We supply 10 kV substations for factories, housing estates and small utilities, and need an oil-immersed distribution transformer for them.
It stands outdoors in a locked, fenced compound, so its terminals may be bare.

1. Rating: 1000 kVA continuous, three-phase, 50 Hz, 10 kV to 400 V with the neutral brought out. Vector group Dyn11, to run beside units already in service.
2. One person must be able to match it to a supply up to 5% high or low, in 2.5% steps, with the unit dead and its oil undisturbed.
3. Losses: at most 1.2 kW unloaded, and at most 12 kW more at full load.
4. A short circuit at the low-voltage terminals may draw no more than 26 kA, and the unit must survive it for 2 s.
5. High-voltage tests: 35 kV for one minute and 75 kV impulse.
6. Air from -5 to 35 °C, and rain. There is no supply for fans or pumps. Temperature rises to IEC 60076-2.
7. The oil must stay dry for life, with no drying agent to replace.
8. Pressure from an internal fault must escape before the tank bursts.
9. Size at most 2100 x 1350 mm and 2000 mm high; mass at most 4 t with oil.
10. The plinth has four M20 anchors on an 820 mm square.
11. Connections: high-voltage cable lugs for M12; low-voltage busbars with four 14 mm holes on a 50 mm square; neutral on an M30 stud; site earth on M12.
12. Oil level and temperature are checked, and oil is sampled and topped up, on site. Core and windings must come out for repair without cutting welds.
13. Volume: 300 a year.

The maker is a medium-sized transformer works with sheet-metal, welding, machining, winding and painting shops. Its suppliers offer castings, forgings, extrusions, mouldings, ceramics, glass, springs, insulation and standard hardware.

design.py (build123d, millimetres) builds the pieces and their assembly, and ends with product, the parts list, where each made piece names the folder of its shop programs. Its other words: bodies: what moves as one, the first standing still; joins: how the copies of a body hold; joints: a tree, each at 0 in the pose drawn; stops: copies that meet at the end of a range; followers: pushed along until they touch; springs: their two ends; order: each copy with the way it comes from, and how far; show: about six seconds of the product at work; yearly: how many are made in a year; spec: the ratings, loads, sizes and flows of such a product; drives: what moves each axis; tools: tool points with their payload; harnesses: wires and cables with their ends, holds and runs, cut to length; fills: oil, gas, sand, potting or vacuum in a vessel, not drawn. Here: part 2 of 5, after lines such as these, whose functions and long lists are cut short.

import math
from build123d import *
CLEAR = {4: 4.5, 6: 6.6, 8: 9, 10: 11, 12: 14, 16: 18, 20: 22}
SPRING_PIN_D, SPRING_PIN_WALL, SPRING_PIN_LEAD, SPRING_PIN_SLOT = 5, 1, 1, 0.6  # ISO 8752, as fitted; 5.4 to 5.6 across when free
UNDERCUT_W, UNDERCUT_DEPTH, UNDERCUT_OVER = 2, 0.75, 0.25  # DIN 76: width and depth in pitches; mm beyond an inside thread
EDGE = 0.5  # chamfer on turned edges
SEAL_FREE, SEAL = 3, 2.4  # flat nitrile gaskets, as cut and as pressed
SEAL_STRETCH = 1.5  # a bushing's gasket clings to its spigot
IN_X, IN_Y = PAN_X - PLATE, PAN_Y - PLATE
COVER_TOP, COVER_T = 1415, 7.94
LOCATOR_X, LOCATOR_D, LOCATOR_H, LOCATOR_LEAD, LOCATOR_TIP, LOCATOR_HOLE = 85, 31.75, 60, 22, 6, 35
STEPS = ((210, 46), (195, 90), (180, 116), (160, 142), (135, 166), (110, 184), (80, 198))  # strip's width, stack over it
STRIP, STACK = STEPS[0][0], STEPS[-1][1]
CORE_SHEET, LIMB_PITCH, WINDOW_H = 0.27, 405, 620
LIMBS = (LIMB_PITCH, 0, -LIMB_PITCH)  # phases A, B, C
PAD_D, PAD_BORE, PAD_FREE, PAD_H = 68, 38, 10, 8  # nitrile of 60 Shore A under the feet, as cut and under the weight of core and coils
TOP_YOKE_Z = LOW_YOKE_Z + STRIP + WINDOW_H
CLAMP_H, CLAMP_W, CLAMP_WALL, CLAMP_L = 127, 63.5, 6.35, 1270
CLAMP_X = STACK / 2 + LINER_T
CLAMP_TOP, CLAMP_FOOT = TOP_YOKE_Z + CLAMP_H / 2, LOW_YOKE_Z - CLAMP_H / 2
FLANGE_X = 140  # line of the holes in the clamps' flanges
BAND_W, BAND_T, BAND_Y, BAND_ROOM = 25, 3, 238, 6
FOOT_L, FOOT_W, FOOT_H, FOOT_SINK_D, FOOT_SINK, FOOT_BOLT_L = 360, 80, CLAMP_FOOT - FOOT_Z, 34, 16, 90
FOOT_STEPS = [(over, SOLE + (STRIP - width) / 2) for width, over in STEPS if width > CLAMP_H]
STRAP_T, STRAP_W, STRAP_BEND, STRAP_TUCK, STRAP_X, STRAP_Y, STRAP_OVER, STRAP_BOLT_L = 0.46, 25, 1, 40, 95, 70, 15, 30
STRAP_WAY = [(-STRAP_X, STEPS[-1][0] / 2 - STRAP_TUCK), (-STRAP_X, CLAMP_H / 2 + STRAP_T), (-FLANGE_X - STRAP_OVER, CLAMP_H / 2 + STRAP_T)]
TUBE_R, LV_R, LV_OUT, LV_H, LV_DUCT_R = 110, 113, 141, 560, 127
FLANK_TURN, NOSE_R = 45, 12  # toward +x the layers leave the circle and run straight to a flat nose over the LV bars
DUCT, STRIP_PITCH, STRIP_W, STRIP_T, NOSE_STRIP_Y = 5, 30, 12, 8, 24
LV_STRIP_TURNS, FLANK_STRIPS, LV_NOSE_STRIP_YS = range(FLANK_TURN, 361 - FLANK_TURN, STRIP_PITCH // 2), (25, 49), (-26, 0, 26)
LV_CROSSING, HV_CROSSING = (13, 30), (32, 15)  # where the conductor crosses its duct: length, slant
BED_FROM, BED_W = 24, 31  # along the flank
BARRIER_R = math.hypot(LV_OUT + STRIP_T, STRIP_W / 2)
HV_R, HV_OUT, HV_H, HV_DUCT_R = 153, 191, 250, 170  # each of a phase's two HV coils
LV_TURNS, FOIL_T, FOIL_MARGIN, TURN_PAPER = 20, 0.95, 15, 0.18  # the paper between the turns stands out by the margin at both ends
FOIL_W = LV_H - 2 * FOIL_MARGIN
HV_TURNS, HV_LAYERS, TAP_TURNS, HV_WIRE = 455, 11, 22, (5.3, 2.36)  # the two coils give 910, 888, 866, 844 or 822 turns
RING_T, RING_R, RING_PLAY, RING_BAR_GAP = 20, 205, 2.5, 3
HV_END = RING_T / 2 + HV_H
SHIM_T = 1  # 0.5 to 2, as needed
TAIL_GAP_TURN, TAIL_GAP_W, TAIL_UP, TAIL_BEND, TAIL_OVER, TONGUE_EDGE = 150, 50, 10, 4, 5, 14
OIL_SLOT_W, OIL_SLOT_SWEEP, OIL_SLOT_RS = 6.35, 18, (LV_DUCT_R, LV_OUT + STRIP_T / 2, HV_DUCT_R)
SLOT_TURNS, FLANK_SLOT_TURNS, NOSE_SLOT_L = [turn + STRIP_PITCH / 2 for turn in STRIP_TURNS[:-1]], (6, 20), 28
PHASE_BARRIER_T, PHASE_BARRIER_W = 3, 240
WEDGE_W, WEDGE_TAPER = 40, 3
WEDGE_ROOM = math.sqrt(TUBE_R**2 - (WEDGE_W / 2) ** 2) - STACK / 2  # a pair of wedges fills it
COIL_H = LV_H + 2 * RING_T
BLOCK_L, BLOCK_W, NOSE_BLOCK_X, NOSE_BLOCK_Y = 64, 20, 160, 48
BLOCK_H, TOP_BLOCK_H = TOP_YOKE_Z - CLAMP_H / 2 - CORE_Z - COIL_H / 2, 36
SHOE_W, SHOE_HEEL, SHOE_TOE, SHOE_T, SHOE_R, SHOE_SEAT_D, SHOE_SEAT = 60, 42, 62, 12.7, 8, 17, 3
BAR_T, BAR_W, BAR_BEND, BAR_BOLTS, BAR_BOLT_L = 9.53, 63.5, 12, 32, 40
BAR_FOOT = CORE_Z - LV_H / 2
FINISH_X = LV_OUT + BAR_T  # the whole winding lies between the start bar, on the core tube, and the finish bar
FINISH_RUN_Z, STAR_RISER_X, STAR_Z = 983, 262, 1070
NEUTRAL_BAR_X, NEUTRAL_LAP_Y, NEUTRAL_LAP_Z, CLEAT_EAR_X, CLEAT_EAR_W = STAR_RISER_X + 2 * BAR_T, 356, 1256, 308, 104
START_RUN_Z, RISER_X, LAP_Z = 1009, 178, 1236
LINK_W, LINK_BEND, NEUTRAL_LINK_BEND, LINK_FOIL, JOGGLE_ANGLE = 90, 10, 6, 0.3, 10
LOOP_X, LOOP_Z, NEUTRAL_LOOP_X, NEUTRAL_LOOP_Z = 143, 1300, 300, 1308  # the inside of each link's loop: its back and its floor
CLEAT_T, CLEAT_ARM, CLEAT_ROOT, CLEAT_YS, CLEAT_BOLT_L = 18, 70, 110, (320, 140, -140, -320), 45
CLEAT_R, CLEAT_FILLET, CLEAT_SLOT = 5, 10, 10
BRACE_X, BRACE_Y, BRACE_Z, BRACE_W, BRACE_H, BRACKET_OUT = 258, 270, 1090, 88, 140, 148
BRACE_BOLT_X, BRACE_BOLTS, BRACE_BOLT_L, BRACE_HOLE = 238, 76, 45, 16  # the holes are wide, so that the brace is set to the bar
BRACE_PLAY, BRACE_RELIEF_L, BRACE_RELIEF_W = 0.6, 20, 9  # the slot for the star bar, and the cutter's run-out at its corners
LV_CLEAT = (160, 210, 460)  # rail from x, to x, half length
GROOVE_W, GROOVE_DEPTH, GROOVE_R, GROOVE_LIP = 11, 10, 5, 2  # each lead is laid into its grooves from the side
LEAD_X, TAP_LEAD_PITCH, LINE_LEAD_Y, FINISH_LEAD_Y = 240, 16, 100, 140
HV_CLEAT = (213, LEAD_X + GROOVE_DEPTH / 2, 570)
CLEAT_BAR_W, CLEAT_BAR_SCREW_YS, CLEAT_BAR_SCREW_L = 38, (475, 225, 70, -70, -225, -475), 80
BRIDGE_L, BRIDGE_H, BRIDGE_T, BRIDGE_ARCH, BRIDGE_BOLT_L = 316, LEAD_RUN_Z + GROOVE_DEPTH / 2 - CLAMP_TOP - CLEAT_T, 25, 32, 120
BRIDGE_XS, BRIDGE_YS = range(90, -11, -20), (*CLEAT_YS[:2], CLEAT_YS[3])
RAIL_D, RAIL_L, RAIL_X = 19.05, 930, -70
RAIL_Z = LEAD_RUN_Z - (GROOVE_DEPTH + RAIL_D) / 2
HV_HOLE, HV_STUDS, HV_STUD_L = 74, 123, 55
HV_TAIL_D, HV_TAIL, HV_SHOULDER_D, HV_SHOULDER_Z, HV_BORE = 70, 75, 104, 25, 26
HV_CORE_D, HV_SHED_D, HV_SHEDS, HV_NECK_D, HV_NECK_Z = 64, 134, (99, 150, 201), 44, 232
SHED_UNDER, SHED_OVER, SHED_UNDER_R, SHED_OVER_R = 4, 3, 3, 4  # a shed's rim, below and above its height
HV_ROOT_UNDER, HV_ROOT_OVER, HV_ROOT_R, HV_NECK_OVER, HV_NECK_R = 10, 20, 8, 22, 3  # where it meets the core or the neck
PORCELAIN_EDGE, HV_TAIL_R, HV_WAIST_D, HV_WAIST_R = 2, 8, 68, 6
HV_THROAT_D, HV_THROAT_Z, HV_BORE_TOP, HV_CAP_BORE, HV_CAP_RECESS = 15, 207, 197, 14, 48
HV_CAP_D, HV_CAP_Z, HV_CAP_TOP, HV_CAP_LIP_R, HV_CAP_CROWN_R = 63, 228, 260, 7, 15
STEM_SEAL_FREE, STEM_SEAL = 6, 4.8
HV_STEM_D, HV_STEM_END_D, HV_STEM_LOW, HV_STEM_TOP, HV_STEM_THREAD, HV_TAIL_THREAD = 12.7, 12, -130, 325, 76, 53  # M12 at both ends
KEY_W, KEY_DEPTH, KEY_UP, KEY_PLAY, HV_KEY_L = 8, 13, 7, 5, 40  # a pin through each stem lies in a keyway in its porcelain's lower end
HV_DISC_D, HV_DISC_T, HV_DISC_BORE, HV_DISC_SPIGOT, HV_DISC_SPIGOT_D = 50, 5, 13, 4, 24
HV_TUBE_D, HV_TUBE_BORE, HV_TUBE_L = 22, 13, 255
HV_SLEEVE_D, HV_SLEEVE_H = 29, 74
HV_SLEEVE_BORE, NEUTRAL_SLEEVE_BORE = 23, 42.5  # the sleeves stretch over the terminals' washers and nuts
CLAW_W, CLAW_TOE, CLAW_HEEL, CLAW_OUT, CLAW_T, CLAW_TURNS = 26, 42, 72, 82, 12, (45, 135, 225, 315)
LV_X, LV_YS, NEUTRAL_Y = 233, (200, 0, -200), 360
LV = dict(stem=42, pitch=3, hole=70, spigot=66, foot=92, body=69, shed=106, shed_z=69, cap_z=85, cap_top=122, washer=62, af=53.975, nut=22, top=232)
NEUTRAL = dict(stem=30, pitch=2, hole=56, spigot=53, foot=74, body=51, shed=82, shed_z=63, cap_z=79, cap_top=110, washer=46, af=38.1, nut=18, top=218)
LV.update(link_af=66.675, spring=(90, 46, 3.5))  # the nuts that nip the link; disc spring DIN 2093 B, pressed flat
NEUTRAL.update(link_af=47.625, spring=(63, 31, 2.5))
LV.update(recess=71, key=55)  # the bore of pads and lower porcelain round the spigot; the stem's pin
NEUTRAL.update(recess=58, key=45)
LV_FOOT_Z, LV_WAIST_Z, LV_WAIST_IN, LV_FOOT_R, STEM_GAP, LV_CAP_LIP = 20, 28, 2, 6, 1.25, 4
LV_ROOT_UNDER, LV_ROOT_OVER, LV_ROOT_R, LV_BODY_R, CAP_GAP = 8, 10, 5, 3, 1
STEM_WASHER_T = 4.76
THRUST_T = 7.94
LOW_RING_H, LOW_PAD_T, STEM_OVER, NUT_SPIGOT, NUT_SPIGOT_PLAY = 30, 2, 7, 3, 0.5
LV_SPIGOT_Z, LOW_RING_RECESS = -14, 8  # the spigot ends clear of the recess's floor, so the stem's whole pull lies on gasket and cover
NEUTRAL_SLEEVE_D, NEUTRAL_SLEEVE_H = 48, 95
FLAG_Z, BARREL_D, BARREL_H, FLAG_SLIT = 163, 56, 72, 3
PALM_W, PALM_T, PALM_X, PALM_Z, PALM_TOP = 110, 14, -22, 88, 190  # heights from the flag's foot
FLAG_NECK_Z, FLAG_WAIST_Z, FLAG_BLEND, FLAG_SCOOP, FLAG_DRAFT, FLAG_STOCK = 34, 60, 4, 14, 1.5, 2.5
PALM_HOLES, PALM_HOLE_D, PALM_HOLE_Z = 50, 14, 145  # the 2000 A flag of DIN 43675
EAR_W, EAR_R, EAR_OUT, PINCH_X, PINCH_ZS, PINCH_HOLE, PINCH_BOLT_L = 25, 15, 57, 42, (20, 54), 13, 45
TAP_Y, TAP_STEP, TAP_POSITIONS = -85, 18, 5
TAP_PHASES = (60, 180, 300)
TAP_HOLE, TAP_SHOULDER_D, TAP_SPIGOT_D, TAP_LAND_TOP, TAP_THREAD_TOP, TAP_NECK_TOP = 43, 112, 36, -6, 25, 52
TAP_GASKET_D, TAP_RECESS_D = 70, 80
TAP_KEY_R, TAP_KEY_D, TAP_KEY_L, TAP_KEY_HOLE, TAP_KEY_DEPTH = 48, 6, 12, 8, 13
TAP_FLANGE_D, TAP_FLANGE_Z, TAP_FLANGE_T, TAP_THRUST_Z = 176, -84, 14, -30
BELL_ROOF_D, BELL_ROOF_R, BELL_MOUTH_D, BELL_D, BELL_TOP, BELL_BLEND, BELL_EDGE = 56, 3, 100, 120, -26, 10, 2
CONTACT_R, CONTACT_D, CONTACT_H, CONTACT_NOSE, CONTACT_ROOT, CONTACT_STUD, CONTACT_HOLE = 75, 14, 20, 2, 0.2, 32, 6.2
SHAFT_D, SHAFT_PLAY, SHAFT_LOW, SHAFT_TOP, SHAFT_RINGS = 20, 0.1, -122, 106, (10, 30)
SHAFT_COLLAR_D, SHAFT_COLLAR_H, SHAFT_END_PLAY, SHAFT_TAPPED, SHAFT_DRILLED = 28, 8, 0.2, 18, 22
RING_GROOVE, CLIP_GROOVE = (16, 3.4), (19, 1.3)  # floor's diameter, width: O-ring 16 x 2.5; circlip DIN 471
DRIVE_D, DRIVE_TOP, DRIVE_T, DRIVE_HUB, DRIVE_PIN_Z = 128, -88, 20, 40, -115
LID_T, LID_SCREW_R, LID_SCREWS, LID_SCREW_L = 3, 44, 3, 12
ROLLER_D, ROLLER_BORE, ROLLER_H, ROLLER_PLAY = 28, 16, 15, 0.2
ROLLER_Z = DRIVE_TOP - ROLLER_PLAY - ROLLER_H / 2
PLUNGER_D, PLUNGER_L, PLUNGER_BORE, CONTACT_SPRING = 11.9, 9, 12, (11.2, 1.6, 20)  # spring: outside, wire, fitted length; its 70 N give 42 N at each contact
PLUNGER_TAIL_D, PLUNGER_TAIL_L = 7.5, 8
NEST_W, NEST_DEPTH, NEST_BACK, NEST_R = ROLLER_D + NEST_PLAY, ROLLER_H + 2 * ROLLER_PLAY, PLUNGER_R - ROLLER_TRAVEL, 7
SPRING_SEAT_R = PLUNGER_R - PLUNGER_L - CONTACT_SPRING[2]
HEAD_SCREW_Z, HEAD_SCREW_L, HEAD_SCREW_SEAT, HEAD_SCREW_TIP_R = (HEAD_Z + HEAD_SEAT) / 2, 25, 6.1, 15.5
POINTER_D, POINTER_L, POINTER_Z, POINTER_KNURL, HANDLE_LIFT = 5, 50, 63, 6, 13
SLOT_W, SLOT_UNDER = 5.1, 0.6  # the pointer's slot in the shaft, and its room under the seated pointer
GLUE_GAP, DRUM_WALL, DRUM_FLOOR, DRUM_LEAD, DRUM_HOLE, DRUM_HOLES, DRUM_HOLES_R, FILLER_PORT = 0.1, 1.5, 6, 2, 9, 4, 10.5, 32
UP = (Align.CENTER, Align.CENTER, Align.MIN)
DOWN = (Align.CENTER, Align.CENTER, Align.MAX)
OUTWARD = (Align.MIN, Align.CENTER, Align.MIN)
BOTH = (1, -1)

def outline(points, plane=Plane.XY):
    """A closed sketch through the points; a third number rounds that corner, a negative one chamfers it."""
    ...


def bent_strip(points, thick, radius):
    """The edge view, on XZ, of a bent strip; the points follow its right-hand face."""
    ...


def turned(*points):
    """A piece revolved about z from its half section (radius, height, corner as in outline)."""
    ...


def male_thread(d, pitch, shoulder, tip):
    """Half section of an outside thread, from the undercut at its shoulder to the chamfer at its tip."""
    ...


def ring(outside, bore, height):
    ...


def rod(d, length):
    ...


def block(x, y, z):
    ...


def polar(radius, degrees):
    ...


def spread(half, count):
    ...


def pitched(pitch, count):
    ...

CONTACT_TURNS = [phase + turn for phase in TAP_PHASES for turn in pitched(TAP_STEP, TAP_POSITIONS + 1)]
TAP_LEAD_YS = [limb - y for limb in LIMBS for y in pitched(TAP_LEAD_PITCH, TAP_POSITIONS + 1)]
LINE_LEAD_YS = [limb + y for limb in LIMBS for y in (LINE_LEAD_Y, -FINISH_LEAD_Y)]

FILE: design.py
def make_yoke_band():
    """Resin-glass tape, wound taut through a window round yoke and clamps: it draws the clamps' middles onto the sheets."""
    side = [(STEPS[0][1] / 2, -STRIP / 2), (CLAMP_X + CLAMP_W, -CLAMP_H / 2), (CLAMP_X + CLAMP_W, CLAMP_H / 2), (STEPS[0][1] / 2, STRIP / 2)]
    inside = outline(side + [(-x, -z) for x, z in side])
    with BuildPart() as band:
        with BuildSketch():
            add(inside)
            offset(amount=BAND_T)
            add(inside, mode=Mode.SUBTRACT)
        extrude(amount=BAND_W / 2, both=True)
    return band.part


def make_core_foot():
    """Its stepped notch bears the five wider packets of the bottom yoke."""
    with BuildPart() as foot:
        Box(FOOT_L, FOOT_W, FOOT_H, align=UP)
        for over, floor in FOOT_STEPS:
            with Locations((0, 0, floor)):
                Box(over, FOOT_W, FOOT_H, align=UP, mode=Mode.SUBTRACT)
        with Locations((LOCATOR_X, 0)):
            Hole(LOCATOR_HOLE / 2)
        with Locations(Plane.XY.reverse()), GridLocations(2 * FLANGE_X, 0, 2, 1):
            CounterBoreHole(CLEAR[12] / 2, FOOT_SINK_D / 2, FOOT_SINK)
    return foot.part


def make_foot_pad():
    """It takes up the scatter of the tank's depth, so that the cover always comes down on its stops."""
    return ring(PAD_D, PAD_BORE, PAD_FREE)


def make_earth_strap():
    with BuildPart() as strap:
        extrude(bent_strip(STRAP_WAY, STRAP_T, STRAP_BEND), STRAP_W / 2, both=True)
        with Locations((-FLANGE_X, 0, CLAMP_H / 2)):
            Hole(CLEAR[10] / 2)
    return strap.part


# ---- Coils


def layer(radius, bars=2):
    """The outline of a layer that is wound over so many LV bars."""
    (x, y), nose = polar(radius, FLANK_TURN), radius + bars * BAR_T
    half = y - (nose - x) / math.tan(math.radians(FLANK_TURN))
    with BuildSketch() as sketch:
        with BuildLine():
            CenterArc((0, 0), radius, FLANK_TURN, 360 - 2 * FLANK_TURN)
            Polyline((x, -y), (nose, -half), (nose, half), (x, y))
        make_face()
        fillet(sketch.vertices().group_by(Axis.X)[-1], NOSE_R + radius - (LV_R if bars == 1 else LV_OUT))
    return sketch.sketch


def layers(inner, outer, bars=2):
    with BuildSketch() as sketch:
        add(layer(outer, bars))
        add(layer(inner, bars), mode=Mode.SUBTRACT)
    return sketch.sketch


def duct(radius, bars=2):
    """The oil duct that strips hold open between two layers."""
    return layers(radius - DUCT / 2, math.hypot(radius + DUCT / 2, STRIP_W / 2), bars)


def flank_slots(radii):
    return [[polar(radius / math.cos(math.radians(turn)), s * (FLANK_TURN - turn)) for turn in FLANK_SLOT_TURNS] for s in BOTH for radius in radii]


# A ring's oil slots, one for each channel: radii and turns of the curved ones, and the ends of the straight ones
HV_STRAIGHT_SLOTS = [*flank_slots([HV_DUCT_R]), [(HV_DUCT_R + 2 * BAR_T, s * NOSE_SLOT_L / 2) for s in BOTH]]
MIDDLE_RING_SLOTS = ([HV_DUCT_R], SLOT_TURNS, HV_STRAIGHT_SLOTS)
EDGE_RING_SLOTS = ([HV_DUCT_R], [turn for turn in SLOT_TURNS if turn != TAIL_GAP_TURN], HV_STRAIGHT_SLOTS)
SHIM_SLOTS = ([HV_DUCT_R], SLOT_TURNS, flank_slots([HV_DUCT_R]))
PRESSURE_RING_SLOTS = (OIL_SLOT_RS, SLOT_TURNS, flank_slots(OIL_SLOT_RS))


def oil_slots(radii, turns, straights):
    with BuildSketch() as sketch:
        for radius in radii:
            for turn in turns:
                with BuildLine(mode=Mode.PRIVATE):
                    arc = CenterArc((0, 0), radius, turn - OIL_SLOT_SWEEP / 2, OIL_SLOT_SWEEP)
                SlotArc(arc, OIL_SLOT_W)
        for start, end in straights:
            SlotCenterPoint((Vector(start) + Vector(end)) / 2, end, OIL_SLOT_W)
    return sketch.sketch


def make_core_tube():
    return ring(2 * LV_R, 2 * TUBE_R, COIL_H)


def lv_turns(height):
    """Seen from above they run anticlockwise from the start bar; one of them crosses the duct, between two strips of the nose."""
    length, slant = LV_CROSSING
    with BuildPart() as coil:
        with BuildSketch():
            add(layers(LV_R, LV_OUT, bars=1))
            add(duct(LV_DUCT_R, bars=1), mode=Mode.SUBTRACT)
            with Locations((LV_DUCT_R + BAR_T, LV_NOSE_STRIP_YS[-1] / 2)):
                Rectangle(FOIL_T + TURN_PAPER, length, rotation=-slant)
        extrude(amount=height)
    return coil.part


def make_lv_coil():
    return lv_turns(FOIL_W)


def make_lv_end_insulation():
    """The paper's margins, filled by a pressboard edge strip as thick as the foil, which is wound in beside it."""
    return lv_turns(FOIL_MARGIN)


def make_bar_bed():
    """A hollow-faced wedge on the core tube, one to each side of the start bar, on which a flank of the first turn lies solid."""
    with BuildPart() as bed:
        with BuildSketch():
            with Locations((0, -BED_FROM)):
                Rectangle(LV_R, BED_W, align=(Align.MIN, Align.MAX))
            Circle(LV_R, mode=Mode.SUBTRACT)
        extrude(amount=LV_H / 2, both=True)
    return bed.part


def make_duct_strip():
    return block(STRIP_T, STRIP_W, LV_H)


def make_lv_duct_strip():
    return block(DUCT, STRIP_W, LV_H)


def make_hv_duct_strip():
    return block(DUCT, STRIP_W, HV_H)


def make_barrier_tube():
    with BuildPart() as tube:
        extrude(layers(BARRIER_R, HV_R), LV_H)
    return tube.part


# Taps 2 to 7 of a phase: y, and height from the middle ring. The even ones are the upper coil's, at its turns 455, 433 and 411.
TAP_HEIGHTS = [(RING_T + HV_H) / 2 + z for z in spread((HV_H - HV_WIRE[0]) / 2, 3)]
TAP_SPOTS = [(-y, (-1) ** k * TAP_HEIGHTS[k // 2]) for k, y in enumerate(pitched(TAP_LEAD_PITCH, TAP_POSITIONS + 1))]
TAIL_X, TAIL_Z = math.sqrt(HV_R**2 - (LINE_LEAD_Y - HV_WIRE[0]) ** 2), HV_END + TAIL_UP
TAIL_WAY = [(-TAIL_X, HV_END), (-TAIL_X, TAIL_Z), (-LEAD_X - TAIL_OVER, TAIL_Z)]


def hv_coil(taps):
    """It starts on the inner layer at its outer end (+z) and, seen from there, runs anticlockwise; the outer layer holds the tap turns, and ends at the middle ring."""
    (wide, thick), (length, slant) = HV_WIRE, HV_CROSSING
    with BuildPart() as coil:
        with BuildSketch(Plane.XY.offset(RING_T / 2)):
            add(layers(HV_R, HV_OUT))
            add(duct(HV_DUCT_R), mode=Mode.SUBTRACT)
        extrude(amount=HV_H)
        with Locations((-HV_DUCT_R, 0, RING_T / 2)):  # the conductor crosses from the inner layers to the outer ones
            Box(thick, length, wide, rotation=(0, 0, -slant), align=UP)
        # the start, and a loop of the conductor at each tap, stand out to the leads; their paper sleeves are left off
        extrude(Pos(0, LINE_LEAD_Y) * bent_strip(TAIL_WAY, thick, TAIL_BEND), wide / 2, both=True)
        for y, z in taps:
            root = math.sqrt((HV_OUT - thick) ** 2 - y**2)
            with Locations((-root, y, z)):
                Box(LEAD_X + TAIL_OVER - root, 2 * thick, wide, align=(Align.MAX, Align.CENTER, Align.CENTER))
    return coil.part


def make_hv_upper_coil():
    return hv_coil(TAP_SPOTS[::2])


def make_hv_lower_coil():
    """It is wound to the same hand as the upper coil and stands turned end over end: joined finish to finish, both carry the current the same way round the limb."""
    return hv_coil([(-y, -z) for y, z in TAP_SPOTS[1::2]])


def make_edge_ring():
    with BuildPart() as edge:
        with BuildSketch():
            add(layers(HV_R + RING_PLAY / 2, HV_OUT))
            add(oil_slots(*EDGE_RING_SLOTS), mode=Mode.SUBTRACT)
            with Locations(polar(HV_DUCT_R, TAIL_GAP_TURN)):  # open for the coil's start
                Rectangle(HV_OUT, TAIL_GAP_W, mode=Mode.SUBTRACT)
        extrude(amount=LV_H / 2 - HV_END - SHIM_T)
    return edge.part


def make_coil_shim():
    """It makes up what the HV stack has shrunk in the oven, so that the pressure rings bear on the HV coils as well as on the LV coil."""
    with BuildPart() as shim:
        with BuildSketch():
            add(layers(HV_R + RING_PLAY / 2, HV_OUT))
            Rectangle(2 * RING_R, BAR_W + 2 * RING_BAR_GAP, align=(Align.MIN, Align.CENTER), mode=Mode.SUBTRACT)  # open for the LV bars
            add(oil_slots(*SHIM_SLOTS), mode=Mode.SUBTRACT)
        extrude(amount=SHIM_T)
    return shim.part


def lead_grooves(places, edge, floor):
    """The corners (along, across) of a row of round-lipped grooves in a board's edge, in rising order."""
    section = [(-GROOVE_W / 2, edge, GROOVE_LIP), (-GROOVE_W / 2, floor, GROOVE_R), (GROOVE_W / 2, floor, GROOVE_R), (GROOVE_W / 2, edge, GROOVE_LIP)]
    return [(place + along, across, radius) for place in sorted(places) for along, across, radius in section]


TONGUE_YS = [TAP_SPOTS[3][0], TAP_SPOTS[5][0], -FINISH_LEAD_Y]


def make_middle_ring():
    """It parts a phase's two HV coils; the leads that come up from the lower one are taped into the grooves of its tongue."""
    tip, back, front = -LEAD_X - TONGUE_EDGE, TONGUE_YS[0] + TONGUE_EDGE, TONGUE_YS[-1] - TONGUE_EDGE
    grooves = [(x, y, radius) for y, x, radius in lead_grooves(TONGUE_YS, tip, GROOVE_DEPTH / 2 - LEAD_X)[::-1]]
    with BuildPart() as middle:
        with BuildSketch() as plan:
            add(layer(HV_OUT))
            add(outline([(0, back), (tip, back, CLEAT_R), *grooves, (tip, front, CLEAT_R), (TONGUE_EDGE - LEAD_X, front, CLEAT_R)]))
            fillet(plan.vertices().filter_by(lambda corner: -HV_OUT <= corner.X < 0), CLEAT_FILLET)
            add(layer(HV_R + RING_PLAY / 2), mode=Mode.SUBTRACT)
            add(oil_slots(*MIDDLE_RING_SLOTS), mode=Mode.SUBTRACT)
        extrude(amount=RING_T)
    return middle.part


def make_pressure_ring():
    with BuildPart() as plate:
        with BuildSketch():
            add(layer(RING_R))
            Rectangle(4 * RING_R, LIMB_PITCH - PHASE_BARRIER_T, mode=Mode.INTERSECT)
            Circle(LV_R + RING_PLAY / 2, mode=Mode.SUBTRACT)
            Rectangle(2 * RING_R, BAR_W + 2 * RING_BAR_GAP, align=(Align.MIN, Align.CENTER), mode=Mode.SUBTRACT)  # open for the LV bars
            add(oil_slots(*PRESSURE_RING_SLOTS), mode=Mode.SUBTRACT)
        extrude(amount=RING_T)
    return plate.part


def make_pressure_block():
    return block(BLOCK_L, BLOCK_W, BLOCK_H)


def make_top_block():
    return block(BLOCK_L, BLOCK_W, TOP_BLOCK_H)


def make_pressing_shoe():
    """A pressing screw's tip stands in its seat, and it shares the force between two top blocks."""
    with BuildPart() as shoe:
        with BuildSketch():
            with Locations((0, (SHOE_TOE - SHOE_HEEL) / 2)):
                RectangleRounded(SHOE_W, SHOE_TOE + SHOE_HEEL, SHOE_R)
        extrude(amount=SHOE_T)
        with Locations((0, 0, SHOE_T)):
            Hole(SHOE_SEAT_D / 2, SHOE_SEAT)
    return shoe.part


def make_limb_wedge():
    """One of a folding pair: the first lies on the limb, thin end up, and the second is driven in once the coil is on."""
    thick, thin = ((WEDGE_ROOM + s * WEDGE_TAPER) / 2 for s in BOTH)
    with BuildPart() as wedge:
        extrude(outline([(0, -COIL_H / 2), (thick, -COIL_H / 2), (thin, COIL_H / 2), (0, COIL_H / 2)], Plane.XZ), WEDGE_W / 2, both=True)
    return wedge.part


def make_phase_barrier():
    return block(PHASE_BARRIER_W, WINDOW_H, PHASE_BARRIER_T)


# ---- LV bars: x from the core's middle plane, z from the floor


def bolt_pairs(*spots):
    """Two holes, one above the other, at each lap (y, z)."""
    with BuildSketch(Plane.YZ) as sketch:
        with Locations(*spots), GridLocations(0, BAR_BOLTS, 1, 2):
            Circle(CLEAR[12] / 2)
    return sketch.sketch


def bar_way(x, run_z, riser_x, lap_z):
    return [(x + BAR_T, BAR_FOOT), (x + BAR_T, run_z), (riser_x + BAR_T, run_z), (riser_x + BAR_T, lap_z + BAR_W / 2)]


START_WAY, FINISH_WAY = bar_way(LV_R, START_RUN_Z, RISER_X, LAP_Z), bar_way(FINISH_X, FINISH_RUN_Z, STAR_RISER_X, STAR_Z)


def lead_bar(way, lap_z):
    with BuildPart() as bar:
        extrude(bent_strip(way, BAR_T, BAR_BEND), BAR_W / 2, both=True)
        extrude(bolt_pairs((0, lap_z)), IN_X, mode=Mode.SUBTRACT)
    return bar.part


def make_start_bar():
    return lead_bar(START_WAY, LAP_Z)


def make_finish_bar():
    return lead_bar(FINISH_WAY, STAR_Z)


def make_star_bar():
    with BuildPart() as bar:
        Box(BAR_T, 2 * LIMB_PITCH + BAR_W, BAR_W, align=(Align.MIN, Align.CENTER, Align.CENTER))
        extrude(bolt_pairs(*[(y, 0) for y in (*LIMBS, NEUTRAL_LAP_Y)]), BAR_T, mode=Mode.SUBTRACT)
    return bar.part


def make_neutral_bar():
    """It rises from the star bar through the LV cleat, which holds it against the forces of a short circuit."""
    rise = NEUTRAL_LAP_Z - STAR_Z
    with BuildPart() as bar:
        with Locations((0, 0, -BAR_W / 2)):
            Box(BAR_T, BAR_W, rise + BAR_W, align=OUTWARD)
        extrude(bolt_pairs((0, 0), (0, rise)), BAR_T, mode=Mode.SUBTRACT)
    return bar.part


def make_bar_brace():
    """It holds the star bar, which runs through its slot, against the forces of a short circuit."""
    slot = BAR_W + BRACE_PLAY
    with BuildPart() as brace:
        with BuildSketch():
            RectangleRounded(BRACE_W, BRACE_H, CLEAT_R)
            with Locations((STAR_RISER_X + 1.5 * BAR_T - BRACE_X, STAR_Z - BRACE_Z)):
                Rectangle(BAR_T + BRACE_PLAY, slot, mode=Mode.SUBTRACT)
                with GridLocations(0, slot - BRACE_RELIEF_W, 1, 2):
                    SlotOverall(BRACE_RELIEF_L, BRACE_RELIEF_W, mode=Mode.SUBTRACT)
            with Locations((BRACE_BOLT_X - BRACE_X, TOP_YOKE_Z - BRACE_Z)), GridLocations(0, BRACE_BOLTS, 1, 2):
                Circle(BRACE_HOLE / 2, mode=Mode.SUBTRACT)
        extrude(amount=CLEAT_T / 2, both=True)
    return brace.part


LOW_RING_Z = -COVER_T - LOW_PAD_T - LOW_RING_H
THRUST_Z = LOW_RING_Z - LOW_PAD_T - THRUST_T


def link_z(size):
    """The underside of a link on its stem, from the cover's top."""
    return THRUST_Z - size["nut"] - BAR_T


LINK_Z, NEUTRAL_LINK_Z = COVER_TOP + link_z(LV), COVER_TOP + link_z(NEUTRAL)
LINK_WAY = [(RISER_X, LAP_Z - BAR_W / 2), (RISER_X, LOOP_Z), (LOOP_X, LOOP_Z), (LOOP_X, LINK_Z), (LV_X + LINK_W / 2, LINK_Z)]
NEUTRAL_LINK_WAY = [(LV_X - BAR_W / 2, NEUTRAL_LINK_Z), (NEUTRAL_LOOP_X, NEUTRAL_LINK_Z), (NEUTRAL_LOOP_X, NEUTRAL_LOOP_Z),
                    (NEUTRAL_BAR_X - BAR_T, NEUTRAL_LOOP_Z), (NEUTRAL_BAR_X - BAR_T, NEUTRAL_LAP_Z - BAR_W / 2)]
OFFSET_REACH, JOGGLE_L = LIMBS[0] - LV_YS[0], BAR_T / math.tan(math.radians(JOGGLE_ANGLE))
OFFSET_WAY = [(-BAR_W / 2, 0), ((OFFSET_REACH - JOGGLE_L) / 2, 0), ((OFFSET_REACH + JOGGLE_L) / 2, BAR_T), (OFFSET_REACH + BAR_W / 2, BAR_T)]


def make_offset_bar():
    """It brings an outer phase under its bushing; the joggle leads back into the plane of the start bars."""
    with BuildPart() as bar:
        extrude(bent_strip(OFFSET_WAY, BAR_T, BAR_BEND), BAR_W / 2, both=True)
        with Locations((OFFSET_REACH / 2, 0)), GridLocations(OFFSET_REACH, BAR_BOLTS, 2, 2):
            Hole(CLEAR[12] / 2)
    return bar.part


def foil_link(way, width, bend, lap, size):
    """A pack of foils, welded only at its ends: its loop opens and shuts as the cover breathes, so that the bars don't load the porcelain."""
    with BuildPart() as link:
        extrude(bent_strip(way, BAR_T, bend), width / 2, both=True)
        extrude(bolt_pairs(lap), IN_X, mode=Mode.SUBTRACT)
        with Locations((LV_X, 0, COVER_TOP + link_z(size))):
            Hole(size["spring"][1] / 2, BAR_T)
    return link.part


def make_phase_link():
    return foil_link(LINK_WAY, LINK_W, LINK_BEND, (0, LAP_Z), LV)


def make_neutral_link():
    return foil_link(NEUTRAL_LINK_WAY, BAR_W, NEUTRAL_LINK_BEND, (NEUTRAL_LAP_Y - NEUTRAL_Y, NEUTRAL_LAP_Z), NEUTRAL)


def cleat_board(inner, outer, half, ear=()):
    """A rail on four arms that bolt to the upper clamp; ear: further corners of its outer edge."""
    edge = [(inner, -half, CLEAT_R), (outer, -half, CLEAT_R), *ear, (outer, half, CLEAT_R), (inner, half, CLEAT_R)]
    for y in CLEAT_YS:
        back, front = y + CLEAT_ARM / 2, y - CLEAT_ARM / 2
        edge += [(inner, back, CLEAT_FILLET), (CLEAT_ROOT, back, CLEAT_R), (CLEAT_ROOT, front, CLEAT_R), (inner, front, CLEAT_FILLET)]
    with BuildPart() as board:
        extrude(outline(edge), CLEAT_T)
        with Locations([(FLANGE_X, y) for y in CLEAT_YS]):
            Hole(CLEAR[10] / 2)
    return board.part


def make_lv_cleat():
    outer, (back, front) = LV_CLEAT[1], (NEUTRAL_LAP_Y + s * CLEAT_EAR_W / 2 for s in BOTH)
    with BuildPart() as cleat:
        add(cleat_board(*LV_CLEAT, [(outer, front, CLEAT_FILLET), (CLEAT_EAR_X, front, CLEAT_R), (CLEAT_EAR_X, back, CLEAT_R), (outer, back, CLEAT_FILLET)]))
        with BuildSketch():
            with Locations([(RISER_X + BAR_T / 2, y) for y in LIMBS] + [(NEUTRAL_BAR_X + BAR_T / 2, NEUTRAL_LAP_Y)]):
                SlotCenterToCenter(BAR_W, CLEAT_SLOT, rotation=90)
            with Locations([(CLAMP_X + CLAMP_W + BAND_ROOM, s * BAND_Y) for s in BOTH]):  # room for the yoke bands
                RectangleRounded(CLAMP_W, BAND_W + 2 * CLEAT_FILLET, CLEAT_FILLET, align=(Align.MAX, Align.CENTER))
        extrude(amount=CLEAT_T, mode=Mode.SUBTRACT)
    return cleat.part


def make_hv_cleat():
    """The inner half of a split cleat, with a groove for each lead."""
    outer = HV_CLEAT[1]
    grooves = [(x, y, radius) for y, x, radius in lead_grooves([-y for y in TAP_LEAD_YS + LINE_LEAD_YS], outer, outer - GROOVE_DEPTH)]
    with BuildPart() as cleat:
        add(cleat_board(*HV_CLEAT, grooves))
        with Locations([Location((outer, y, CLEAT_T / 2), (0, 90, 0)) for y in CLEAT_BAR_SCREW_YS]):
            Hole(CLEAR[8] / 2)
    return cleat.part


def make_hv_cleat_bar():
    """The outer half, screwed on when the leads lie in their grooves."""
    with BuildPart() as bar:
        Box(CLEAT_BAR_W, CLEAT_T, 2 * HV_CLEAT[2])
        with Locations([Location((0, 0, z), (0, 90, 0)) for z in CLEAT_BAR_SCREW_YS]):
            Hole(CLEAR[8] / 2)
    return bar.part


def make_lead_bridge():
    """It stands on both cleats, astride the top yoke, and six tap leads are taped down into its grooves."""
    half = BRIDGE_L / 2
    with BuildPart() as bridge:
        side = [(CLEAT_ROOT, BRIDGE_ARCH, CLEAT_FILLET), (CLEAT_ROOT, 0), (half, 0), (half, BRIDGE_H, CLEAT_R)]
        grooves = lead_grooves(BRIDGE_XS, BRIDGE_H, BRIDGE_H - GROOVE_DEPTH)[::-1]
        extrude(outline(side + grooves + [(-p[0], *p[1:]) for p in side[::-1]]), BRIDGE_T / 2, both=True)
        with Locations((RAIL_X, RAIL_Z - CLAMP_TOP - CLEAT_T)):
            Hole((RAIL_D + GLUE_GAP) / 2)
        with Locations(Plane.XZ), GridLocations(2 * FLANGE_X, 0, 2, 1):
            Hole(CLEAR[10] / 2)
    return bridge.part


def make_lead_rail():
    """It runs through the bridges; the outer phases' tap leads are taped to it where they cross the yoke."""
    return rod(RAIL_D, RAIL_L)


# ---- HV bushing: z from the cover's top


def shed_rim(radius, z):
    return [(radius, z - SHED_UNDER, SHED_UNDER_R), (radius, z + SHED_OVER, SHED_OVER_R)]


def keyed(porcelain, low, length):
    """With a round-cornered keyway of that length, for the stem's pin, in its lower end."""
    with BuildPart() as keyway:
        Box(KEY_W, length, 2 * KEY_DEPTH)
        fillet(keyway.edges(), PORCELAIN_EDGE)
    with BuildPart() as piece:
        add(porcelain)
        with Locations((0, 0, low)):
            add(keyway.part, mode=Mode.SUBTRACT)
    return piece.part


def pinned(stem, low):
    """With the hole for its pin; low: the porcelain's lower end."""
    with BuildPart() as piece:
        add(stem)
        with Locations(Location((0, 0, low + KEY_UP), (90, 0, 0))):
            Hole(SPRING_PIN_D / 2)
    return piece.part


def make_hv_porcelain():
    """Its keyway runs right across the tail, and lets oil into the bore."""
    core, neck, shoulder, tail, throat = HV_CORE_D / 2, HV_NECK_D / 2, HV_SHOULDER_D / 2, HV_TAIL_D / 2, HV_THROAT_D / 2
    edge = [(HV_BORE / 2, -HV_TAIL), (tail, -HV_TAIL, HV_TAIL_R), (tail, SEAL), (shoulder, SEAL, PORCELAIN_EDGE), (shoulder, HV_SHOULDER_Z, PORCELAIN_EDGE),
            (HV_WAIST_D / 2, HV_SHOULDER_Z, HV_WAIST_R)]
    for z in HV_SHEDS:
        root = (neck, z + HV_NECK_OVER, HV_NECK_R) if z == HV_SHEDS[-1] else (core, z + HV_ROOT_OVER, HV_ROOT_R)
        edge += [(core, z - HV_ROOT_UNDER, HV_ROOT_R), *shed_rim(HV_SHED_D / 2, z), root]
    return keyed(turned(*edge, (neck, HV_NECK_Z, PORCELAIN_EDGE), (throat, HV_NECK_Z), (throat, HV_THROAT_Z), (HV_BORE / 2, HV_BORE_TOP)), -HV_TAIL, HV_SHED_D)


def make_hv_porcelain_cap():
    bore, rim, recess, roof = HV_CAP_BORE / 2, HV_CAP_D / 2, HV_CAP_RECESS / 2, HV_NECK_Z + STEM_SEAL
    return turned((bore, roof), (recess, roof, PORCELAIN_EDGE / 2), (recess, HV_CAP_Z), (rim, HV_CAP_Z, HV_CAP_LIP_R), (rim, HV_CAP_TOP, HV_CAP_CROWN_R), (bore, HV_CAP_TOP))


def make_hv_stem():
    low, high, shank, end = HV_STEM_LOW + HV_TAIL_THREAD, HV_STEM_TOP - HV_STEM_THREAD, HV_STEM_D / 2, HV_STEM_END_D / 2
    return pinned(turned((0, HV_STEM_LOW), (end, HV_STEM_LOW), (end, low), (shank, low), (shank, high), (end, high), (end, HV_STEM_TOP), (0, HV_STEM_TOP)), -HV_TAIL)


def make_hv_stem_tube():
    """Paper round the stem, where it passes the earthed cover and claws."""
    return ring(HV_TUBE_D, HV_TUBE_BORE, HV_TUBE_L)


def make_hv_gasket():
    return ring(HV_SHOULDER_D - 4, HV_TAIL_D - SEAL_STRETCH, SEAL_FREE)


def make_hv_stem_seal():
    return ring(HV_NECK_D - 8, HV_STEM_D - 0.7, STEM_SEAL_FREE)


def make_hv_tail_disc():
    """Its spigot centres the stem in the porcelain."""
    bore, spigot, rim = HV_DISC_BORE / 2, HV_DISC_SPIGOT_D / 2, HV_DISC_D / 2
    return turned((bore, -HV_DISC_SPIGOT), (spigot, -HV_DISC_SPIGOT, -1), (spigot, 0), (rim, 0, -EDGE), (rim, HV_DISC_T, -EDGE), (bore, HV_DISC_T))


def make_bushing_claw():
    """Its toe presses on the porcelain, its heel stands on the cover."""
    toe, heel, out = (r - HV_STUDS / 2 for r in (CLAW_TOE, CLAW_HEEL, CLAW_OUT))
    top = HV_SHOULDER_Z + CLAW_T
    with BuildPart() as claw:
        extrude(outline([(toe, HV_SHOULDER_Z, 1), (heel, HV_SHOULDER_Z, 3), (heel, 0, 1), (out, 0, 1), (out, top, 5), (toe, top, 5)], Plane.XZ), CLAW_W / 2, both=True)
        Hole(CLEAR[10] / 2)
    return claw.part


def sleeve(outside, bore, height):
    wall = (outside - bore) / 2
    return turned((bore / 2, 0), (outside / 2, 0), (outside / 2, height, wall + 1), (0, height), (0, height - wall), (bore / 2, height - wall, 1))


def make_hv_stud_sleeve():
    return sleeve(HV_SLEEVE_D, HV_SLEEVE_BORE, HV_SLEEVE_H)


# ---- LV and neutral bushings: z from the cover's top


def lv_porcelain(size):
    bore, spigot, foot, body, z = size["stem"] / 2 + STEM_GAP, size["spigot"] / 2, size["foot"] / 2, size["body"] / 2, size["shed_z"]
    low, top, waist = LV_SPIGOT_Z, size["cap_z"] - CAP_GAP, body - LV_WAIST_IN
    return turned((bore, low), (spigot, low, PORCELAIN_EDGE / 2), (spigot, SEAL), (foot, SEAL, PORCELAIN_EDGE), (foot, LV_FOOT_Z, LV_FOOT_R), (waist, LV_WAIST_Z, LV_FOOT_R),
                  (waist, z - LV_ROOT_UNDER, LV_ROOT_R), *shed_rim(size["shed"] / 2, z), (body, z + LV_ROOT_OVER, LV_BODY_R), (body, top, PORCELAIN_EDGE), (bore, top))


def lv_porcelain_cap(size):
    bore, body, low = size["stem"] / 2 + STEM_GAP, size["body"] / 2, size["cap_z"]
    recess, roof = body - LV_CAP_LIP, low - CAP_GAP + STEM_SEAL
    return turned((bore, roof), (recess, roof), (recess, low), (body, low, PORCELAIN_EDGE), (body, size["cap_top"], LV_BODY_R), (bore, size["cap_top"]))


def lv_lower_ring(size):
    """Two like pads bear on its unbroken rim, one above the other, so the stem's pull only compresses it; the keyway is blind, and ends inside that rim."""
    bore, out, recess, floor = size["stem"] / 2 + STEM_GAP, size["foot"] / 2, size["recess"] / 2, LOW_RING_H - LOW_RING_RECESS
    body = turned((bore, 0), (out, 0, PORCELAIN_EDGE), (out, LOW_RING_H, PORCELAIN_EDGE), (recess, LOW_RING_H), (recess, floor, PORCELAIN_EDGE), (bore, floor))
    return keyed(body, 0, size["key"] + KEY_PLAY)


def link_spring_z(size):
    """The underside of the disc spring, which presses the link up through a flat washer."""
    return link_z(size) - STEM_WASHER_T - size["spring"][2]


def stem_low(size):
    return round(link_spring_z(size) - size["nut"] - STEM_OVER)


def lv_stem(size):
    with BuildPart() as stem:
        with Locations((0, 0, stem_low(size))):
            Cylinder(size["stem"] / 2, size["top"] - stem_low(size), align=UP)
        chamfer(stem.edges().filter_by(GeomType.CIRCLE), UNDERCUT_DEPTH * size["pitch"])
    return pinned(stem.part, LOW_RING_Z)


def hexagon(across, height, bore=0):
    """A nut or a bolt's head, its corners turned off at 30 degrees."""
    flat, corner = across / 2, across / math.sqrt(3) + 0.1
    drop = (corner - flat + 0.2) * math.tan(math.radians(30))
    with BuildPart() as nut:
        with BuildSketch():
            RegularPolygon(flat, 6, major_radius=False)
        extrude(amount=height)
        edge = [(bore / 2, 0), (flat - 0.2, 0), (corner, drop), (corner, height - drop), (flat - 0.2, height), (bore / 2, height)]
        revolve(outline(edge, Plane.XZ), Axis.Z, mode=Mode.INTERSECT)
    return nut.part


def make_lv_porcelain():
    return lv_porcelain(LV)


def make_lv_porcelain_cap():
    return lv_porcelain_cap(LV)


def make_lv_lower_porcelain():
    return lv_lower_ring(LV)


def make_lv_stem():
    return lv_stem(LV)


def make_lv_stem_nut():
    return hexagon(LV["af"], LV["nut"], LV["stem"])


def make_lv_stem_washer():
    return ring(LV["washer"], LV["stem"] + 1, STEM_WASHER_T)


def make_lv_link_nut():
    """Its spigot centres the link or the disc spring."""
    with BuildPart() as nut:
        add(hexagon(LV["link_af"], LV["nut"], LV["stem"]))
        with Locations((0, 0, -NUT_SPIGOT)):
            add(ring(LV["spring"][1] - NUT_SPIGOT_PLAY, LV["stem"], NUT_SPIGOT))
    return nut.part


def make_lv_link_washer():
    return ring(LV["spring"][0], LV["stem"] + 1, STEM_WASHER_T)


def make_lv_gasket():
    return ring(LV["foot"] - 4, LV["spigot"] - SEAL_STRETCH, SEAL_FREE)


def make_lv_stem_seal():
    return ring(LV["body"] - 12, LV["stem"] - 1, STEM_SEAL_FREE)


def make_lv_pad():
    return ring(LV["foot"], LV["recess"], LOW_PAD_T)


def make_lv_thrust_washer():
    """It carries the nut's force out to the pad under the lower porcelain's rim."""
    return ring(LV["foot"], LV["stem"] + 1, THRUST_T)


def make_neutral_porcelain():
    return lv_porcelain(NEUTRAL)


def make_neutral_porcelain_cap():
    return lv_porcelain_cap(NEUTRAL)


def make_neutral_lower_porcelain():
    return lv_lower_ring(NEUTRAL)


def make_neutral_stem():
    return lv_stem(NEUTRAL)


def make_neutral_stem_nut():
    return hexagon(NEUTRAL["af"], NEUTRAL["nut"], NEUTRAL["stem"])


def make_neutral_stem_washer():
    return ring(NEUTRAL["washer"], NEUTRAL["stem"] + 1, STEM_WASHER_T)


def make_neutral_link_nut():
    return hexagon(NEUTRAL["link_af"], NEUTRAL["nut"], NEUTRAL["stem"])

def make_neutral_link_washer():
    return ring(NEUTRAL["spring"][0], NEUTRAL["stem"] + 1, STEM_WASHER_T)


def make_neutral_gasket():
    return ring(NEUTRAL["foot"] - 4, NEUTRAL["spigot"] - SEAL_STRETCH, SEAL_FREE)


def make_neutral_stem_seal():
    return ring(NEUTRAL["body"] - 11, NEUTRAL["stem"] - 1, STEM_SEAL_FREE)


def make_neutral_pad():
    return ring(NEUTRAL["foot"], NEUTRAL["recess"], LOW_PAD_T)


def make_neutral_thrust_washer():
    return ring(NEUTRAL["foot"], NEUTRAL["stem"] + 1, THRUST_T)


def make_neutral_stud_sleeve():
    return sleeve(NEUTRAL_SLEEVE_D, NEUTRAL_SLEEVE_BORE, NEUTRAL_SLEEVE_H)


def flag_body():
    """A barrel with ears in front, whose back flares into the palm; the mould parts on y = 0."""
    half, back, r, slope = PALM_W / 2, PALM_X - PALM_T, BARREL_D / 2, math.tan(math.radians(FLAG_DRAFT))
    necks = [outline([(0, -y), (0, y), (x, y, corner), (x - y * slope, 0), (x, -y, corner)], Plane.XY.offset(z))
             for x, y, corner, z in ((1 - r, r - 1, r - 2, FLAG_NECK_Z), (back, r, FLAG_BLEND, FLAG_WAIST_Z))]
    side = [(-BARREL_D, -FLAG_STOCK), (EAR_OUT, -FLAG_STOCK, EAR_R), (EAR_OUT, BARREL_H, EAR_R), (PALM_X, BARREL_H, FLAG_SCOOP), (PALM_X, PALM_TOP), (-BARREL_D, PALM_TOP)]
    palm = [(r - 2 * FLAG_BLEND, FLAG_WAIST_Z), (r + 3, PALM_Z - 8, 20), (half, PALM_Z, 6), (half, PALM_TOP - half * slope, 4)]
    with BuildPart() as body:
        with BuildSketch(Plane.XY.offset(-2 * FLAG_STOCK)) as plan:
            Circle(r)
            Rectangle(EAR_OUT, EAR_W, align=(Align.MIN, Align.CENTER))
            fillet(plan.vertices().group_by(Axis.X)[-2], FLAG_BLEND)
        extrude(amount=PALM_Z + 2 * FLAG_STOCK)
        loft(necks, ruled=True)
        extrude(necks[1], PALM_Z - FLAG_WAIST_Z)
        extrude(outline(side, Plane.XZ), half, both=True, taper=FLAG_DRAFT, mode=Mode.INTERSECT)
        split(bisect_by=Plane.YZ.offset(back))
        extrude(outline([*palm, (0, PALM_TOP), *[(-p[0], *p[1:]) for p in palm[::-1]]], Plane.YZ.offset(back)), PALM_T)
    return body.part


def make_terminal_flag():
    """The slit barrel, M42 x 3, has two pinch bolts; the palm has four holes for the outgoing bar."""
    with BuildPart() as flag:
        add(flag_body())
        split(bisect_by=Plane.XY)
        Hole(LV["stem"] / 2)
        Box(EAR_OUT, FLAG_SLIT, BARREL_H, align=OUTWARD, mode=Mode.SUBTRACT)
        with Locations([Location((PINCH_X, 0, z), (90, 0, 0)) for z in PINCH_ZS]):
            Hole(PINCH_HOLE / 2)
        with Locations(Location((0, 0, PALM_HOLE_Z), (0, 90, 0))), GridLocations(PALM_HOLES, PALM_HOLES, 2, 2):
            Hole(PALM_HOLE_D / 2)
    return flag.part


# ---- Tap changer: z from the cover's top


def tap_bell():
    top, bore, land, spigot = TAP_FLANGE_Z + TAP_FLANGE_T, SHAFT_D / 2, LV["stem"] / 2, (TAP_SPIGOT_D - SHAFT_PLAY) / 2
    return turned((bore, TAP_THRUST_Z + 2), (bore + 1, TAP_THRUST_Z), (BELL_ROOF_D / 2, TAP_THRUST_Z, BELL_ROOF_R), (BELL_MOUTH_D / 2, top, BELL_BLEND),
                  (BELL_MOUTH_D / 2, TAP_FLANGE_Z, BELL_EDGE), (TAP_FLANGE_D / 2, TAP_FLANGE_Z, BELL_EDGE), (TAP_FLANGE_D / 2, top, BELL_EDGE),
                  (BELL_D / 2, top, BELL_EDGE), (TAP_SHOULDER_D / 2, BELL_TOP), (TAP_SHOULDER_D / 2, -COVER_T, -EDGE),
                  (land, -COVER_T), (land, TAP_LAND_TOP), *male_thread(LV["stem"], LV["pitch"], TAP_LAND_TOP, TAP_THREAD_TOP),
                  (spigot, TAP_THREAD_TOP), (spigot, TAP_NECK_TOP, -1), (bore, TAP_NECK_TOP))


def make_tap_base():
    """A bell that hangs from the cover by its M42 x 3 neck and carries the contacts on its flange."""
    with BuildPart() as base:
        add(tap_bell())
        with Locations((0, 0, -COVER_T - SEAL)):  # the gasket lies in a recess, and the shoulder lands on the cover
            add(ring(TAP_RECESS_D, LV["stem"], SEAL), mode=Mode.SUBTRACT)
        with Locations((TAP_KEY_R, 0, -COVER_T)):  # a pin under the cover keeps it from turning
            Cylinder(TAP_KEY_HOLE / 2, TAP_KEY_DEPTH, align=DOWN, mode=Mode.SUBTRACT)
        with Locations([polar(CONTACT_R, turn) for turn in CONTACT_TURNS]):
            Hole(CONTACT_HOLE / 2)
        for s in BOTH:  # the head's set screws enter these seats, which puts its notches in line with the contacts
            with BuildSketch(Plane.XZ.offset(s * HEAD_SCREW_TIP_R)):
                with Locations((0, HEAD_SCREW_Z)):
                    Circle(HEAD_SCREW_SEAT / 2)
            extrude(amount=s * TAP_SPIGOT_D / 2, mode=Mode.SUBTRACT)
    return base.part


def make_tap_gasket():
    return ring(TAP_GASKET_D, LV["stem"] - 1, SEAL_FREE)


def make_fixed_contact():
    """A round contact on an M6 stud, which is also the tap lead's terminal."""
    head = CONTACT_D / 2
    return turned((0, -CONTACT_H), (head, -CONTACT_H, CONTACT_NOSE), (head, 0, EDGE), (3, 0, CONTACT_ROOT), (3, CONTACT_STUD, -0.6), (0, CONTACT_STUD))


def pointer_slot():
    with BuildSketch(Plane.YZ) as slot:
        with Locations((0, POINTER_Z + (HANDLE_LIFT - SLOT_UNDER) / 2)):
            SlotOverall(POINTER_D + HANDLE_LIFT + SLOT_UNDER, SLOT_W, rotation=90)
    return slot.sketch


def make_tap_shaft():
    r, collar, under, thrust = (SHAFT_D - SHAFT_PLAY) / 2, SHAFT_COLLAR_D / 2, TAP_THRUST_Z - SHAFT_COLLAR_H, TAP_THRUST_Z - SHAFT_END_PLAY
    edge = [(0, SHAFT_LOW), (r, SHAFT_LOW, -1), (r, under), (collar, under, -EDGE), (collar, thrust, -EDGE), (r, thrust)]
    for low, (floor, wide) in [(z - RING_GROOVE[1] / 2, RING_GROOVE) for z in SHAFT_RINGS] + [(TAP_NECK_TOP, CLIP_GROOVE)]:
        edge += [(r, low), (floor / 2, low), (floor / 2, low + wide), (r, low + wide)]
    with BuildPart() as shaft:
        add(turned(*edge, (r, SHAFT_TOP, -1), (0, SHAFT_TOP)))
        with Locations((0, 0, SHAFT_TOP)):
            Cylinder(4, SHAFT_TAPPED, align=DOWN, mode=Mode.SUBTRACT)  # M8
            Cylinder(3.4, SHAFT_DRILLED, align=DOWN, mode=Mode.SUBTRACT)
        extrude(pointer_slot(), SHAFT_D, both=True, mode=Mode.SUBTRACT)
        with Locations(Location((0, 0, DRIVE_PIN_Z), (0, 90, 0))):
            Hole(SPRING_PIN_D / 2)
    return shaft.part


def make_drive_plate():
    under, bore, hub, rim, side = DRIVE_TOP - DRIVE_T, SHAFT_D / 2, DRIVE_HUB / 2, DRIVE_D / 2, NEST_W / 2
    with BuildPart() as plate:
        add(turned((bore, SHAFT_LOW), (hub, SHAFT_LOW, -EDGE), (hub, under, 1), (rim, under, -EDGE), (rim, DRIVE_TOP), (bore, DRIVE_TOP, -EDGE)))
        for turn in TAP_PHASES:  # a nest for each roller, and behind it a bore for plunger and spring
            nest = outline([(NEST_BACK, -side, NEST_R), (DRIVE_D, -side), (DRIVE_D, side), (NEST_BACK, side, NEST_R)], Plane.XY.rotated((0, 0, turn)).offset(DRIVE_TOP))
            extrude(nest, -NEST_DEPTH, mode=Mode.SUBTRACT)
            with Locations(Rot(0, 0, turn) * Location((SPRING_SEAT_R, 0, ROLLER_Z), (0, 90, 0))):
                Cylinder(PLUNGER_BORE / 2, rim, align=UP, mode=Mode.SUBTRACT)
        with Locations((0, 0, DRIVE_TOP)), PolarLocations(LID_SCREW_R, LID_SCREWS):
            Hole(2)  # M4
        with Locations(Location((0, 0, DRIVE_PIN_Z), (0, 90, 0))):
            Hole(SPRING_PIN_D / 2)
    return plate.part


def make_drive_lid():
    with BuildPart() as lid:
        add(ring(DRIVE_D, SHAFT_D + 1, LID_T))
        with PolarLocations(LID_SCREW_R, LID_SCREWS):
            Hole(CLEAR[4] / 2)
    return lid.part


def make_contact_roller():
    with BuildPart() as roller:
        Cylinder(ROLLER_D / 2, ROLLER_H)
        Hole(ROLLER_BORE / 2)
        chamfer(roller.edges().filter_by(GeomType.CIRCLE), 0.8)
    return roller.part


def make_contact_plunger():
    """The face that pushes the roller is on z = 0; the tail guides the spring."""
    r, tail, end = PLUNGER_D / 2, PLUNGER_TAIL_D / 2, -PLUNGER_L - PLUNGER_TAIL_L
    return turned((0, end), (tail, end, -EDGE), (tail, -PLUNGER_L), (r, -PLUNGER_L), (r, 0, -EDGE), (0, 0))


def coil_spring(outside, wire, fitted):
    return ring(outside, outside - 2 * wire, fitted)


def make_contact_spring():
    return coil_spring(*CONTACT_SPRING)
